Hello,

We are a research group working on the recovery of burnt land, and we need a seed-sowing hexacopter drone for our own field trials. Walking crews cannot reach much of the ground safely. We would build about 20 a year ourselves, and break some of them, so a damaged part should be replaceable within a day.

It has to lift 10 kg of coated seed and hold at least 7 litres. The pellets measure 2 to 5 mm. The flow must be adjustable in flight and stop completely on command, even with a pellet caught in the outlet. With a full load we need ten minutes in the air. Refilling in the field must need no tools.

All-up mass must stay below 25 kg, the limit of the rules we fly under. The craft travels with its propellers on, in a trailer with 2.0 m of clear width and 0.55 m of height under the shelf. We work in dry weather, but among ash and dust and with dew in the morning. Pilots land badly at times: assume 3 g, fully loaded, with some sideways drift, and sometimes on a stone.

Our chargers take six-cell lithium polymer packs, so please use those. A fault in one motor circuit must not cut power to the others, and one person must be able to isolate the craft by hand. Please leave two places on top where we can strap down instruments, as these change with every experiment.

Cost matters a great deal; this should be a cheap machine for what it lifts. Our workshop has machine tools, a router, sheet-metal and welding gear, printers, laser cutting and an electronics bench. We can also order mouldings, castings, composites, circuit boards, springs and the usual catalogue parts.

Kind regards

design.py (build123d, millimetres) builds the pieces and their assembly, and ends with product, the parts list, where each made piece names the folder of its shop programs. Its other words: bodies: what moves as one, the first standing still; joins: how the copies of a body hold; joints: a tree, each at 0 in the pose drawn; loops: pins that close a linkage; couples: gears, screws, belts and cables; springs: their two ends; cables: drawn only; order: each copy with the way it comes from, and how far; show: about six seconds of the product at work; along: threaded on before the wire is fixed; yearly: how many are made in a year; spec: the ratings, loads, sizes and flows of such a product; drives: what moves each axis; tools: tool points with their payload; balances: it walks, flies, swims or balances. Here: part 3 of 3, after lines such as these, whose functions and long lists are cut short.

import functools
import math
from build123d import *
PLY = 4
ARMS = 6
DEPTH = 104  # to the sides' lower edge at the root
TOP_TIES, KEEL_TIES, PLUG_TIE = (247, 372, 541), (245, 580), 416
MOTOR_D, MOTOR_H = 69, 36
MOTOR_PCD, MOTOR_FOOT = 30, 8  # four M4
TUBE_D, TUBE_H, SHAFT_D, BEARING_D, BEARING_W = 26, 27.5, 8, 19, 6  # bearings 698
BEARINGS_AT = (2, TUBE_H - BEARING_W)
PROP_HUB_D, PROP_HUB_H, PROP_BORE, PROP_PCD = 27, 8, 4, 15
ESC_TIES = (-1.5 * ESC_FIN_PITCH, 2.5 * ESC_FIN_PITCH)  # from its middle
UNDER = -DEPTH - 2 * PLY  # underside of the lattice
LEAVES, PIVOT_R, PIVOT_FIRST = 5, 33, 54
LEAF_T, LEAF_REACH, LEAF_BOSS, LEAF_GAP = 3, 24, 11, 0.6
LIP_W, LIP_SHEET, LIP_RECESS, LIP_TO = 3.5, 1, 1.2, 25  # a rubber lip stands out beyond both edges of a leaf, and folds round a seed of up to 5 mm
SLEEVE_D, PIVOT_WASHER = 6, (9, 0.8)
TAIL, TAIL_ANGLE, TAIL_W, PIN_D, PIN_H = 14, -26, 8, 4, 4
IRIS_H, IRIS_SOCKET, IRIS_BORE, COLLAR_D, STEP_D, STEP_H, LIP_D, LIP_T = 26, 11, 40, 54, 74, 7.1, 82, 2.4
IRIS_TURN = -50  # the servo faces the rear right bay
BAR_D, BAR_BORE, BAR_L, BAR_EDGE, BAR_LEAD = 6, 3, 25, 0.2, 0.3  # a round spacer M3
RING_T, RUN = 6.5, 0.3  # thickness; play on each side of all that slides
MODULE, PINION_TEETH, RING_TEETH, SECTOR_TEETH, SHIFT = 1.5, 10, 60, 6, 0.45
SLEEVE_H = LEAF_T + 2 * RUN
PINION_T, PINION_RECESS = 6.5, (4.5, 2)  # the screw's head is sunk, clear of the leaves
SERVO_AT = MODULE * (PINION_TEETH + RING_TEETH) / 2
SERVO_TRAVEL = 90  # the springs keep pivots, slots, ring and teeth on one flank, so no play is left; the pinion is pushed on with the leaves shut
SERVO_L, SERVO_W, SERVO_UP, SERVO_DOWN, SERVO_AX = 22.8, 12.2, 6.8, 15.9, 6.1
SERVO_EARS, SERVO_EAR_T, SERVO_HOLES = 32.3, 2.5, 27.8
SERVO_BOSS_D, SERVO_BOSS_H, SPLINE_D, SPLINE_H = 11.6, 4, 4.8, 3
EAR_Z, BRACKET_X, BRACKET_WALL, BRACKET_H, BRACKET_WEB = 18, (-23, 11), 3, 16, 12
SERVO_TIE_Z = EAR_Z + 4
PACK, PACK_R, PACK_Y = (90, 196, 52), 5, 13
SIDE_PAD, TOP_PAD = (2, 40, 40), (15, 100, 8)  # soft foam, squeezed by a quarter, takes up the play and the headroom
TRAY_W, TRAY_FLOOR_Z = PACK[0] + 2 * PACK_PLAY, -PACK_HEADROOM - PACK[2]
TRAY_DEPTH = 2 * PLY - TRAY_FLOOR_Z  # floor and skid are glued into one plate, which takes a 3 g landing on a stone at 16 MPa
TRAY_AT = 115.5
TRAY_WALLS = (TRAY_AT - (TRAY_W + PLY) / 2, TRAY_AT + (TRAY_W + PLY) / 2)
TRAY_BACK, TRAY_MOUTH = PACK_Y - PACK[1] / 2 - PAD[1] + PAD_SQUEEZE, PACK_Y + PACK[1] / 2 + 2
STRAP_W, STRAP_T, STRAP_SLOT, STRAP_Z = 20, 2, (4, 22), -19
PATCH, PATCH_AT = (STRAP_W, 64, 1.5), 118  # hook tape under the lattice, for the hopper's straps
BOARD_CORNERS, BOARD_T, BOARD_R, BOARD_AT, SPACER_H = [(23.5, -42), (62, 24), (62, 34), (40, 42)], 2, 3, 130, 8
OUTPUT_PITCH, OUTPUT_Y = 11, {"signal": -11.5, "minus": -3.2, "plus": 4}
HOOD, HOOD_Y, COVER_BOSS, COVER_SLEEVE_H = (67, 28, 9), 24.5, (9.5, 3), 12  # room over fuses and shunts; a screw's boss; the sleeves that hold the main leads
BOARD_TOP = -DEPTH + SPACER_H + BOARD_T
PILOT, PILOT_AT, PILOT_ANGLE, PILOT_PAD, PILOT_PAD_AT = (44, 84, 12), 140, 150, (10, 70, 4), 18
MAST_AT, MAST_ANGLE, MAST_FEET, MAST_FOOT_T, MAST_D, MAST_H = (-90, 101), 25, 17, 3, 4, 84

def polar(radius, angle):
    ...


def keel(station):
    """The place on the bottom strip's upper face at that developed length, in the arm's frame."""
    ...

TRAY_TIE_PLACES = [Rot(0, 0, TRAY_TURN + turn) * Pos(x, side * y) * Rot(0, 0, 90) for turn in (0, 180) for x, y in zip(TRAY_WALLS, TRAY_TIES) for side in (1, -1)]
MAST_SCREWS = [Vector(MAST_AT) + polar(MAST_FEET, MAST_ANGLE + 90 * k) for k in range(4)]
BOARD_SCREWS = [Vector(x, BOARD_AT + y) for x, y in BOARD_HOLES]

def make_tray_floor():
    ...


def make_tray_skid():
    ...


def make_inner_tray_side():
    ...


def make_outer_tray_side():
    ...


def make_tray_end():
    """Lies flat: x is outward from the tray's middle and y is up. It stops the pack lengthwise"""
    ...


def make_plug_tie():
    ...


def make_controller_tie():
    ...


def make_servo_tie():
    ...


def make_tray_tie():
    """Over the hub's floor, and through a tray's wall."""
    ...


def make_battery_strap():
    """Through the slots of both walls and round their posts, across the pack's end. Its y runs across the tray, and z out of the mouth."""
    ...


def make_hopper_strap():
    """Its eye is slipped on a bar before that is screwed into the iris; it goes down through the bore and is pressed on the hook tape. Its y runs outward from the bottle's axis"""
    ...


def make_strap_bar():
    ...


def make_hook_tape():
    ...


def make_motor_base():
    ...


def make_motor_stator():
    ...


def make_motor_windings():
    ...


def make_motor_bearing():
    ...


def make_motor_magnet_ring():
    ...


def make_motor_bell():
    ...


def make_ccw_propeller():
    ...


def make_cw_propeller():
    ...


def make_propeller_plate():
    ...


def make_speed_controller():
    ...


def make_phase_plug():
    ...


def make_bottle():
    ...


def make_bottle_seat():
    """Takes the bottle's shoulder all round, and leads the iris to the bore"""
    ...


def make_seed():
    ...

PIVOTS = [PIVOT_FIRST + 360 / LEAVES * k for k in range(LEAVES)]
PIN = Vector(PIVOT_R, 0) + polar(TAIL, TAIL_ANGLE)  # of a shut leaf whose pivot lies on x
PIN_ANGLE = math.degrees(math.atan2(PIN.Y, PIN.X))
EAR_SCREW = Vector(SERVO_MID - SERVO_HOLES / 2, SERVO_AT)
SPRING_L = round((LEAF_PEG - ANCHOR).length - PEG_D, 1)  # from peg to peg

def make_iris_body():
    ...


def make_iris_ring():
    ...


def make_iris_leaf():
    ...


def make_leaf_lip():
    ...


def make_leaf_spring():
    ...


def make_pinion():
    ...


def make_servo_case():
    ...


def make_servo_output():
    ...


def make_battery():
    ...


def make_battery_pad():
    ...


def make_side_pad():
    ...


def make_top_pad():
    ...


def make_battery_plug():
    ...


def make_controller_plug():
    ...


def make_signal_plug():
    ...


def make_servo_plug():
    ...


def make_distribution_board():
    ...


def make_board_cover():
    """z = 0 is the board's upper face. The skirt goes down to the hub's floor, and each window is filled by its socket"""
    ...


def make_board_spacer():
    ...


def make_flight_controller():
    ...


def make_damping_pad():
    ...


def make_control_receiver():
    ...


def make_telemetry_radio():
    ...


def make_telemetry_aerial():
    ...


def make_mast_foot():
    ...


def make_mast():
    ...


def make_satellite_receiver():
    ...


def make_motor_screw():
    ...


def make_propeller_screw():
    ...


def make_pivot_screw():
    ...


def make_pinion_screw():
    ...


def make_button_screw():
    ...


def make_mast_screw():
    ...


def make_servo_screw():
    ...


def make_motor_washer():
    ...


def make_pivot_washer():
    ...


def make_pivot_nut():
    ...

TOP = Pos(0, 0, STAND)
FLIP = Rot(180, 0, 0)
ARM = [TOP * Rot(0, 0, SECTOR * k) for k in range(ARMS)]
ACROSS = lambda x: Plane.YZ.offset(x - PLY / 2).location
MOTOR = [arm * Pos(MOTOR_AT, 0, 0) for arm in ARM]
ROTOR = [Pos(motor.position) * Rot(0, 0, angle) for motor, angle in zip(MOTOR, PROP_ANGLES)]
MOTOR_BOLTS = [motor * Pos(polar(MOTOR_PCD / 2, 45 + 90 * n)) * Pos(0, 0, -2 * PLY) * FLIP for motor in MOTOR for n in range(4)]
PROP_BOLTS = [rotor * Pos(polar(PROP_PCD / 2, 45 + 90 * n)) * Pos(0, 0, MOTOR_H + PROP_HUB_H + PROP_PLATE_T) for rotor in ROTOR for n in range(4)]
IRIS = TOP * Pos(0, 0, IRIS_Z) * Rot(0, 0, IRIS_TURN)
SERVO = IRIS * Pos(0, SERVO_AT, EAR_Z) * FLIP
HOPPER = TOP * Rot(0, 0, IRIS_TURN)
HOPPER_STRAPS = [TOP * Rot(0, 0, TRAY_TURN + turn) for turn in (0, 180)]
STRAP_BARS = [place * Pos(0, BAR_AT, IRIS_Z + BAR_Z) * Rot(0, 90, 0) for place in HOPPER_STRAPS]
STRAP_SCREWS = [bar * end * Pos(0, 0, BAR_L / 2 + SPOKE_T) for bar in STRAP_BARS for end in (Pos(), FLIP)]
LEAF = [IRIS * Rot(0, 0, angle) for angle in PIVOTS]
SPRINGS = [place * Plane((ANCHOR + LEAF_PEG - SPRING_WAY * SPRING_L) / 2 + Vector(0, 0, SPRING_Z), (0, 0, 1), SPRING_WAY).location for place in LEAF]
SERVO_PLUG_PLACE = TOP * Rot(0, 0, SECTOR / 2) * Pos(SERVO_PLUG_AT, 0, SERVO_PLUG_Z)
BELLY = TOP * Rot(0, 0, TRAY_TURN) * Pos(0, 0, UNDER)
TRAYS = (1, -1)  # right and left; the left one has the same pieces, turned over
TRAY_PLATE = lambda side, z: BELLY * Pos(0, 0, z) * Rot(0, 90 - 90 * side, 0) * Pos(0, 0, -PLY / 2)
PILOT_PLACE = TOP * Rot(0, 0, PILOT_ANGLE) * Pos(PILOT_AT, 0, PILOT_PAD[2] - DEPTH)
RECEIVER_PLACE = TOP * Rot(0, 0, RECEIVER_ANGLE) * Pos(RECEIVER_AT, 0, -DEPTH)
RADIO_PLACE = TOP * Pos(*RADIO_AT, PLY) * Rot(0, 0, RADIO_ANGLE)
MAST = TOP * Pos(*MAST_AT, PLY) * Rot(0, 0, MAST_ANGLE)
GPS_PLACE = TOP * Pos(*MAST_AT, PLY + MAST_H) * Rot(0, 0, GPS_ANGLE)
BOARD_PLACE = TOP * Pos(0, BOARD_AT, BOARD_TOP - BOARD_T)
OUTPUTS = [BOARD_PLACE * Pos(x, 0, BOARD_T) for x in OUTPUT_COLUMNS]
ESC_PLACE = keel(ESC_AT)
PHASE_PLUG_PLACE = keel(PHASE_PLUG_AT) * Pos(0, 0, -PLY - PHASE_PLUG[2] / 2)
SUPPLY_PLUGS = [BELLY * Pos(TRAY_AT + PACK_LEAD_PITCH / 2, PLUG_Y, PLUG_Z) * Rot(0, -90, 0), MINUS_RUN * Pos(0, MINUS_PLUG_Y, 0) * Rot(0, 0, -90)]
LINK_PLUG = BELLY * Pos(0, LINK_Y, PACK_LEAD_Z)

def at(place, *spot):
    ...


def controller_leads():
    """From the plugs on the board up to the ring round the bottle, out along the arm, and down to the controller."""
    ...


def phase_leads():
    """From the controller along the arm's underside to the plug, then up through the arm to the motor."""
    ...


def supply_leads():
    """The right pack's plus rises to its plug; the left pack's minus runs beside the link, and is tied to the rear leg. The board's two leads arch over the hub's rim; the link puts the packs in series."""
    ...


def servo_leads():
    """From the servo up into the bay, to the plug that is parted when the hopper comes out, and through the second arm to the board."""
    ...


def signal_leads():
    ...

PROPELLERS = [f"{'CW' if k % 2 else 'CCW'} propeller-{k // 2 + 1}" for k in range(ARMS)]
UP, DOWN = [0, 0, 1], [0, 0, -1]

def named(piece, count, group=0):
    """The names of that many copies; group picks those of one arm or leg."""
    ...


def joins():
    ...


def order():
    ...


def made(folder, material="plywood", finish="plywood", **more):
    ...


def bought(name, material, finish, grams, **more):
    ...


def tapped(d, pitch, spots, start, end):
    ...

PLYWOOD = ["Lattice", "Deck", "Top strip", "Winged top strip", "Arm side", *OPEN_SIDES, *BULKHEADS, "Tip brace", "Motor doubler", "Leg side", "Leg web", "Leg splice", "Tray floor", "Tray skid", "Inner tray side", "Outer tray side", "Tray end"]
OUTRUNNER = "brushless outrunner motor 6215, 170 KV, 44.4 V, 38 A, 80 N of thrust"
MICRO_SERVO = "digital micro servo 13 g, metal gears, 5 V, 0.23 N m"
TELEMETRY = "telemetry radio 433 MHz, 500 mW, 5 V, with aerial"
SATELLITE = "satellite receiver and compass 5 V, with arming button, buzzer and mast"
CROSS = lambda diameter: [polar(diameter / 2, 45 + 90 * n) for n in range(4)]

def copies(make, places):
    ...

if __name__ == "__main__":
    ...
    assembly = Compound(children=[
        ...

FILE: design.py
        *copies(make_controller_tie, [arm * ESC_PLACE * Pos(x, 0, 0) for arm in ARM for x in ESC_TIES]),  # Controller tie
        *copies(make_plug_tie, [arm * keel(PLUG_TIE) for arm in ARM]),  # Plug tie
        *copies(make_speed_controller, [arm * ESC_PLACE * Pos(0, 0, -PLY) for arm in ARM]),  # Speed controller
        *copies(make_phase_plug, [arm * PHASE_PLUG_PLACE for arm in ARM]),  # Phase plug
        *copies(make_motor_base, MOTOR),  # Motor base
        *copies(make_motor_stator, MOTOR),  # Motor stator
        *copies(make_motor_windings, MOTOR),  # Motor windings
        *copies(make_motor_bearing, [motor * Pos(0, 0, z) for motor in MOTOR for z in BEARINGS_AT]),  # Motor bearing
        *copies(make_motor_bell, ROTOR),  # Motor bell
        *copies(make_motor_magnet_ring, ROTOR),  # Motor magnet ring
        *copies(make_motor_washer, MOTOR_BOLTS),  # Motor washer
        *copies(make_motor_screw, [place * Pos(0, 0, 0.8) for place in MOTOR_BOLTS]),  # Motor screw
        *copies(make_ccw_propeller, [rotor * Pos(0, 0, MOTOR_H) for rotor in ROTOR[0::2]]),  # CCW propeller
        *copies(make_cw_propeller, [rotor * Pos(0, 0, MOTOR_H) for rotor in ROTOR[1::2]]),  # CW propeller
        *copies(make_propeller_plate, [rotor * Pos(0, 0, MOTOR_H + PROP_HUB_H) for rotor in ROTOR]),  # Propeller plate
        *copies(make_propeller_screw, PROP_BOLTS),  # Propeller screw
        TOP * make_bottle_seat(),  # Bottle seat-1
        HOPPER * make_bottle(),  # Bottle-1
        HOPPER * make_seed(),  # Seed-1
        IRIS * make_iris_body(),  # Iris body-1
        IRIS * Pos(0, 0, RUN) * make_iris_ring(),  # Iris ring-1
        *copies(make_iris_leaf, [leaf * Pos(0, 0, -RUN - LEAF_T) for leaf in LEAF]),  # Iris leaf
        *copies(make_leaf_lip, [leaf * Pos(0, 0, -RUN - LIP_RECESS) for leaf in LEAF]),  # Leaf lip
        *copies(make_leaf_spring, SPRINGS),  # Leaf spring
        *copies(make_pivot_screw, [leaf * Pos(PIVOT_R, 0, STEP_H + LIP_T) for leaf in LEAF]),  # Pivot screw
        *copies(make_pivot_washer, [leaf * Pos(PIVOT_R, 0, -SLEEVE_H) * FLIP for leaf in LEAF]),  # Pivot washer
        *copies(make_pivot_nut, [leaf * Pos(PIVOT_R, 0, -SLEEVE_H - PIVOT_WASHER[1]) * FLIP for leaf in LEAF]),  # Pivot nut
        SERVO * make_servo_case(),  # Servo case-1
        SERVO * make_servo_output(),  # Servo output-1
        SERVO * Pos(0, 0, SERVO_UP + SERVO_BOSS_H + RUN + PINION_T) * FLIP * make_pinion(),  # Pinion-1
        SERVO * Pos(0, 0, SERVO_UP + SERVO_BOSS_H + RUN + PINION_T - PINION_RECESS[1]) * make_pinion_screw(),  # Pinion screw-1
        IRIS * Pos(EAR_SCREW) * Pos(0, 0, EAR_Z - SERVO_EAR_T) * FLIP * make_servo_screw(),  # Servo screw-1
        IRIS * Plane((sum(BRACKET_X) / 2, SERVO_AT, SERVO_TIE_Z), (0, 0, 1), (0, 1, 0)).location * make_servo_tie(),  # Servo tie-1
        SERVO_PLUG_PLACE * make_servo_plug(),  # Servo plug-1
        *copies(make_strap_bar, [bar * Pos(0, 0, -BAR_L / 2) for bar in STRAP_BARS]),  # Strap bar
        *copies(make_button_screw, STRAP_SCREWS),  # Strap screw
        *copies(make_hopper_strap, HOPPER_STRAPS),  # Hopper strap
        *copies(make_hook_tape, [place * Pos(0, PATCH_AT, UNDER) for place in HOPPER_STRAPS]),  # Hook tape
        *copies(make_tray_floor, [TRAY_PLATE(side, TRAY_FLOOR_Z - PLY / 2) for side in TRAYS]),  # Tray floor
        *copies(make_tray_skid, [TRAY_PLATE(side, PLY / 2 - TRAY_DEPTH) for side in TRAYS]),  # Tray skid
        *copies(make_inner_tray_side, [BELLY * ACROSS(side * TRAY_WALLS[0]) for side in TRAYS]),  # Inner tray side
        *copies(make_outer_tray_side, [BELLY * ACROSS(side * TRAY_WALLS[1]) for side in TRAYS]),  # Outer tray side
        *copies(make_tray_end, [BELLY * Pos(side * TRAY_AT, TRAY_BACK - PLY / 2) * Rot(0, 0, -90 * side) * ACROSS(0) for side in TRAYS]),  # Tray end
        *copies(make_tray_tie, [TOP * place * Pos(0, 0, -DEPTH) for place in TRAY_TIE_PLACES]),  # Tray tie
        *copies(make_battery_pad, [BELLY * Pos(side * TRAY_AT, TRAY_BACK, TRAY_FLOOR_Z + PACK[2] / 2) for side in TRAYS]),  # Battery pad
        *copies(make_side_pad, [BELLY * Pos(side * (TRAY_AT + way * (TRAY_W - SIDE_PAD[0]) / 2), PACK_Y, TRAY_FLOOR_Z + PACK[2] / 2) for side in TRAYS for way in (-1, 1)]),  # Side pad
        *copies(make_top_pad, [BELLY * Pos(side * TRAY_AT, PACK_Y) for side in TRAYS]),  # Top pad
        *copies(make_battery, [BELLY * Pos(side * TRAY_AT, PACK_Y, TRAY_FLOOR_Z) for side in TRAYS]),  # Battery
        *copies(make_battery_strap, [BELLY * Plane((side * TRAY_AT, TRAY_MOUTH, STRAP_Z), (0, 0, 1), (0, 1, 0)).location for side in TRAYS]),  # Battery strap
        *copies(make_battery_plug, [*SUPPLY_PLUGS, LINK_PLUG]),  # Battery plug
        BOARD_PLACE * make_distribution_board(),  # Distribution board-1
        BOARD_PLACE * Pos(0, 0, BOARD_T) * make_board_cover(),  # Board cover-1
        *copies(make_controller_plug, [place * Pos(0, (OUTPUT_Y["plus"] + OUTPUT_Y["minus"]) / 2, 0) for place in OUTPUTS]),  # Controller plug
        *copies(make_signal_plug, [place * Pos(0, OUTPUT_Y["signal"], 0) for place in OUTPUTS]),  # Signal plug
        *copies(make_board_spacer, [TOP * Pos(spot) * Pos(0, 0, -DEPTH) for spot in BOARD_SCREWS]),  # Board spacer
        *copies(make_button_screw, [TOP * Pos(spot) * Pos(0, 0, BOARD_TOP + COVER_BOSS[1]) for spot in BOARD_SCREWS]),  # Board screw
        *copies(make_button_screw, [TOP * Pos(spot) * Pos(0, 0, -DEPTH - PLY) * FLIP for spot in BOARD_SCREWS]),  # Spacer screw
        PILOT_PLACE * make_flight_controller(),  # Flight controller-1
        *copies(make_damping_pad, [PILOT_PLACE * Pos(way * PILOT_PAD_AT, 0, -PILOT_PAD[2]) for way in (-1, 1)]),  # Damping pad
        RECEIVER_PLACE * make_control_receiver(),  # Control receiver-1
        RADIO_PLACE * make_telemetry_radio(),  # Telemetry radio-1
        RADIO_PLACE * make_telemetry_aerial(),  # Telemetry aerial-1
        MAST * make_mast_foot(),  # Mast foot-1
        MAST * make_mast(),  # Mast-1
        *copies(make_mast_screw, [TOP * Pos(spot) * Pos(0, 0, PLY + MAST_FOOT_T) for spot in MAST_SCREWS]),  # Mast screw
        GPS_PLACE * make_satellite_receiver(),  # Satellite receiver-1
    ])

product = {
    "name": "Seed-sowing hexacopter",
    "yearly": 20,
    "pieces": {
        **{name: made(name.lower().replace(" ", "_")) for name in PLYWOOD},
        "Foot pad": made("foot_pad", "rubber", "black rubber"),
        "Iris body": made("iris_body", "PA12", "light grey plastic"),
        "Iris ring": made("iris_ring", "PA12", "light grey plastic"),
        "Iris leaf": made("iris_leaf", "PA12", "light grey plastic"),
        "Leaf lip": made("leaf_lip", "rubber NR", "black rubber"),
        "Leaf spring": made("leaf_spring", "stainless steel 304", "stainless steel"),
        "Board cover": made("board_cover", "PA12", "light grey plastic"),
        "Bottle seat": made("bottle_seat", "PA12", "light grey plastic"),
        "Pinion": made("pinion", "PA12", "light grey plastic"),
        "Distribution board": made("distribution_board", "FR4", "green"),
        **{name: bought(f"cable tie 3.6 x {length}, nylon, 180 N", "pa66", "natural white nylon", grams, flexible=True)
           for name, length, grams in (("Arm tie", 200, 0.8), ("Deck tie", 140, 0.4), ("Lattice tie", 140, 0.4), ("Tray tie", 140, 0.4), ("Plug tie", 200, 0.8), ("Leg tie", 300, 1), ("Controller tie", 300, 1), ("Lead tie", 140, 0.4), ("Servo tie", 140, 0.6))},
        "Motor base": bought(OUTRUNNER, "aluminium 7075", "black anodised", 45, threads=tapped(4, 0.7, CROSS(MOTOR_PCD), 0, MOTOR_FOOT)),
        "Motor stator": bought(OUTRUNNER, "silicon steel", "dark grey paint", 115),
        "Motor windings": bought(OUTRUNNER, "copper", "copper", 66),
        "Motor bearing": bought(OUTRUNNER, "bearing steel", "steel", 7),
        "Motor bell": bought(OUTRUNNER, "aluminium and steel", "black anodised", 55, threads=tapped(3, 0.5, CROSS(PROP_PCD), MOTOR_H, MOTOR_H - 7)),
        "Motor magnet ring": bought(OUTRUNNER, "steel and neodymium", "#0b5a48 paint", 80),
        "Motor screw": {"bought": "ISO4762 M4x16"},  # set with threadlocker, as are the propeller, pinion, strap, board and spacer screws; it is not listed
        "Motor washer": {"bought": "ISO7089 M4"},
        "CCW propeller": bought("propeller 22 x 6.6 inch, carbon fibre, anticlockwise", "carbon fibre", "#5c5c5a plastic", 55),
        "CW propeller": bought("propeller 22 x 6.6 inch, carbon fibre, clockwise", "carbon fibre", "#5c5c5a plastic", 55),
        "Propeller plate": bought("propeller cover plate 23 mm, four M3", "aluminium", "#5c5c5a paint", 2),
        "Propeller screw": {"bought": "ISO7380 M3x16", "finish": "blackened steel"},
        "Speed controller": bought("brushless speed controller 60 A, 6 to 12 cells, finned case", "aluminium", "#12302a paint", 73),
        "Phase plug": bought("three-pole plug and socket MR60, 60 A", "pa66", "#8a2a1c plastic", 9),
        "Bottle": bought("water bottle 8 l, reused, three-start neck 48/41", "PET", "clear", 110),
        "Seed": bought("coated seed, 8 l", "loose granules of seed in clay", "#b8997a plastic", 8000, prop=True),
        "Pivot screw": {"bought": "ISO4762 M3x20"},
        "Pivot washer": bought("wide steel washer ISO 7093, 3.2 x 9 x 0.8", "steel", "zinc steel", 0.35),
        "Pivot nut": {"bought": "ISO10511 M3"},
        "Servo case": bought(MICRO_SERVO, "pa6, glass-filled", "black plastic", 12.7),

        "Servo output": bought(MICRO_SERVO, "brass", "brass", 0.7, threads=tapped(2, 0.4, [Vector()], SERVO_UP + SERVO_BOSS_H + SPLINE_H, SERVO_UP + SERVO_BOSS_H - 1)),
        "Pinion screw": {"bought": "ISO4762 M2x5"},
        "Servo screw": {"bought": "TAPPING 2.2x9.5"},
        "Battery": bought("lithium polymer battery pack 6S, 22.2 V, 16 Ah, 15C, flat, with 6 AWG leads", "lithium polymer", "dark grey plastic", 2000),
        "Battery pad": bought("self-adhesive foam pad 40 x 40 x 3", "foam", "black rubber", 0.7),
        "Side pad": bought("self-adhesive soft foam pad 40 x 40 x 2", "foam", "black rubber", 0.4),
        "Top pad": bought("self-adhesive soft foam strip 15 x 100 x 8", "foam", "black rubber", 0.8),
        "Battery strap": bought("hook-and-loop strap 20 x 300", "fabric", "black fabric", 5),
        "Hopper strap": bought("loop strap 20 x 150 with a sewn eye", "fabric", "black fabric", 3),
        "Strap bar": bought("aluminium round spacer M3 x 25, threaded, outside 6", "aluminium", "plain aluminium", 1.51, threads=tapped(3, 0.5, [Vector()], 0, BAR_L)),
        "Strap screw": {"bought": "ISO7380 M3x8"},
        "Hook tape": bought("self-adhesive hook tape 20 x 64", "fabric", "black fabric", 1),
        "Battery plug": bought("single-pole anti-spark plug and socket, 10 mm, for 6 AWG, 250 A", "pa66", "red plastic", 30),
        "Controller plug": bought("two-pole plug and board socket XT60, 60 A", "pa66", "yellow plastic", 7),
        "Signal plug": bought("two-pole plug and board socket JST PH, 2 A", "pa66", "white plastic", 0.3),
        "Servo plug": bought("three-pole servo plug and socket, 2.54 mm, 3 A", "pa66", "black plastic", 1),
        "Board spacer": bought("brass board spacer M3, 8 long, tapped through", "brass", "brass", 1.4, threads=tapped(3, 0.5, [Vector()], 0, SPACER_H / 2) + tapped(3, 0.5, [Vector()], SPACER_H, SPACER_H / 2)),
        "Board screw": {"bought": "ISO7380 M3x8"},
        "Spacer screw": {"bought": "ISO7380 M3x8"},
        "Flight controller": bought("flight controller 5 V, two inertial sensors, barometer and compass, 84 x 44", "aluminium and plastic", "black plastic", 40),
        "Damping pad": bought("double-sided damping foam tape, 4 mm", "foam", "grey rubber", 0.5),
        "Control receiver": bought("radio control receiver 2.4 GHz, eight channels, 5 V, self-adhesive base", "ABS", "black plastic", 17),
        "Telemetry radio": bought(TELEMETRY, "ABS", "black plastic", 16),
        "Telemetry aerial": bought(TELEMETRY, "ABS", "black plastic", 9),
        "Mast foot": bought(SATELLITE, "aluminium", "black anodised", 9),
        "Mast": bought(SATELLITE, "carbon fibre", "black plastic", 2),
        "Satellite receiver": bought(SATELLITE, "ABS", "black plastic", 25),
        "Mast screw": {"bought": "TAPPING 2.9x13", "finish": "blackened steel"},
    },
    "bodies": {
        "frame": ["Lattice-1"],
        **{f"rotor {k + 1}": [f"Motor bell-{k + 1}", f"Motor magnet ring-{k + 1}", PROPELLERS[k], f"Propeller plate-{k + 1}", *named("Propeller screw", 4, k)] for k in range(ARMS)},
        "pinion": ["Servo output-1", "Pinion-1", "Pinion screw-1"],
        "ring": ["Iris ring-1"],
        **{f"leaf {n + 1}": [f"Iris leaf-{n + 1}", f"Leaf lip-{n + 1}"] for n in range(LEAVES)},
    },
    "joins": list(joins()),
    "joints": [
        *[{"name": f"rotor {k + 1}", "type": "hinge", "on": "frame", "moves": f"rotor {k + 1}", "at": list(at(MOTOR[k], 0, 0, TUBE_H / 2)), "axis": DOWN if k % 2 else UP} for k in range(ARMS)],
        {"name": "iris", "type": "hinge", "on": "frame", "moves": "pinion", "at": list(at(SERVO, 0, 0, SERVO_UP + SERVO_BOSS_H - 1)), "axis": DOWN, "range": [0, SERVO_TRAVEL]},
        # Ring and leaves have no range of their own: the servo takes them through 15 and 51 degrees, from shut to an opening of 39 mm.
        {"name": "ring", "type": "hinge", "on": "frame", "moves": "ring", "at": list(at(IRIS, 0, 0, STEP_H / 2)), "axis": UP},
        *[{"name": f"leaf {n + 1}", "type": "hinge", "on": "frame", "moves": f"leaf {n + 1}", "at": list(at(leaf, PIVOT_R, 0, -LEAF_T / 2)), "axis": UP} for n, leaf in enumerate(LEAF)],
    ],
    "couples": [{"follows": "ring", "drive": "iris", "ratio": PINION_TEETH / RING_TEETH, "between": ["Iris ring-1", "Pinion-1"]}],
    "loops": [{"type": "slot", "between": ["ring", f"leaf {n + 1}"], "at": list(at(IRIS * Rot(0, 0, angle), PIN.X, PIN.Y, PIN_H / 2)), "axis": UP, "along": list(polar(1, IRIS_TURN + angle + PIN_ANGLE))} for n, angle in enumerate(PIVOTS)],
    "springs": [{"copy": f"Leaf spring-{n + 1}", "from": ["frame", list(place.position)], "to": [f"leaf {n + 1}", list(at(place, 0, 0, SPRING_L))]} for n, place in enumerate(SPRINGS)],
    "drives": [
        *[{"joint": f"rotor {k + 1}", "by": [f"Motor stator-{k + 1}", f"Motor magnet ring-{k + 1}"], "rated": 1.3, "peak": 2.1, "speed": 37800} for k in range(ARMS)],  # 0.056 N m an ampere; 6300 rpm
        {"joint": "iris", "by": ["Servo case-1", "Servo output-1"], "rated": 0.08, "peak": 0.23, "speed": 600},
    ],
    "tools": [{"on": "Iris body-1", "at": list(IRIS.position), "payload_kg": 10}],
    "balances": True,
    # 44.4 V, 70 A hovering full, 228 A at full thrust: two packs of 240 A in series, by 6 AWG leads and three anti-spark plugs of 250 A, to the distribution board. Pulling a plug isolates the craft.
    #     As on all such craft no fuse lies in this one path, whose loss would stop every rotor: it is short, and insulated or covered all the way. On the board it parts into eight fused branches.
    # Each motor, 38 A at most: two 0.5 milliohm strip shunts in parallel, a 60 A fuse and its own 60 A controller, by a 12 AWG pair and a white lead with pulse and return, each plugged into the board; then three phase leads
    #     and a keyed plug. A shorted controller opens its own fuse and leaves five rotors. The twelve shunts together read the current, to 390 A at 3.3 V. No brake, no encoder.
    # 5 V, 3.5 A for the avionics, from a converter with a 1 A fuse of its own, ahead of the motors' fuses. 1 A goes to the flight controller by the power lead, which also carries the current and voltage readings; from there
    #     one lead each to the control receiver, the telemetry radio, and the satellite receiver with its arming button, which cuts the drives. The output lead takes seven pulse signals back to the board.
    # 5 V for the iris servo alone, 0.3 A at its rated torque and 0.8 A at its peak: from a second converter with its own 1 A fuse, by a three-core lead and plug, which a resettable fuse of 1.1 A guards against a short.
    # The packs have no protection chip, which would stop the rotors in the air: the flight controller lands the craft when they fall to 42 V.
    "cables": [*controller_leads(), *phase_leads(), *supply_leads(), *servo_leads(), *signal_leads()],
    "order": list(order()),
    "show": [
        {"move": {f"rotor {k + 1}": 720 for k in range(ARMS)}, "seconds": 1.5, "steady": True},
        {"move": {"iris": SERVO_TRAVEL, **{f"rotor {k + 1}": 1800 for k in range(ARMS)}}, "seconds": 1.5, "steady": True},
        {"move": {f"rotor {k + 1}": 2880 for k in range(ARMS)}, "seconds": 1.5, "steady": True},
        {"move": {"iris": 0, **{f"rotor {k + 1}": 3960 for k in range(ARMS)}}, "seconds": 1.5, "steady": True},
    ],
    "spec": {"grams": 9700, "volts": 44.4,  # without seed
             "loads": [*[{"on": f"Motor base-{k + 1}", "newtons": 80, "way": UP} for k in (0, 1)],  # a rotor's full thrust, on each kind of arm
                       {"on": "Bottle seat-1", "newtons": 250, "way": DOWN},  # 10 kg of seed at full thrust
                       {"on": "Tray floor-1", "newtons": 50, "way": DOWN},  # a pack at full thrust
                       {"on": "Tray skid-1", "newtons": 570, "way": UP},  # landing full at 3 g, on a stone
                       *[{"on": "Foot pad-1", "newtons": 640, "way": way} for way in ([0.5, 0, 1], [0, 0.5, 1])],  # the same on one foot, with drift
                       {"on": "Strap bar-1", "newtons": 100, "way": DOWN}]},  # a strap's share when the hopper bounces
}
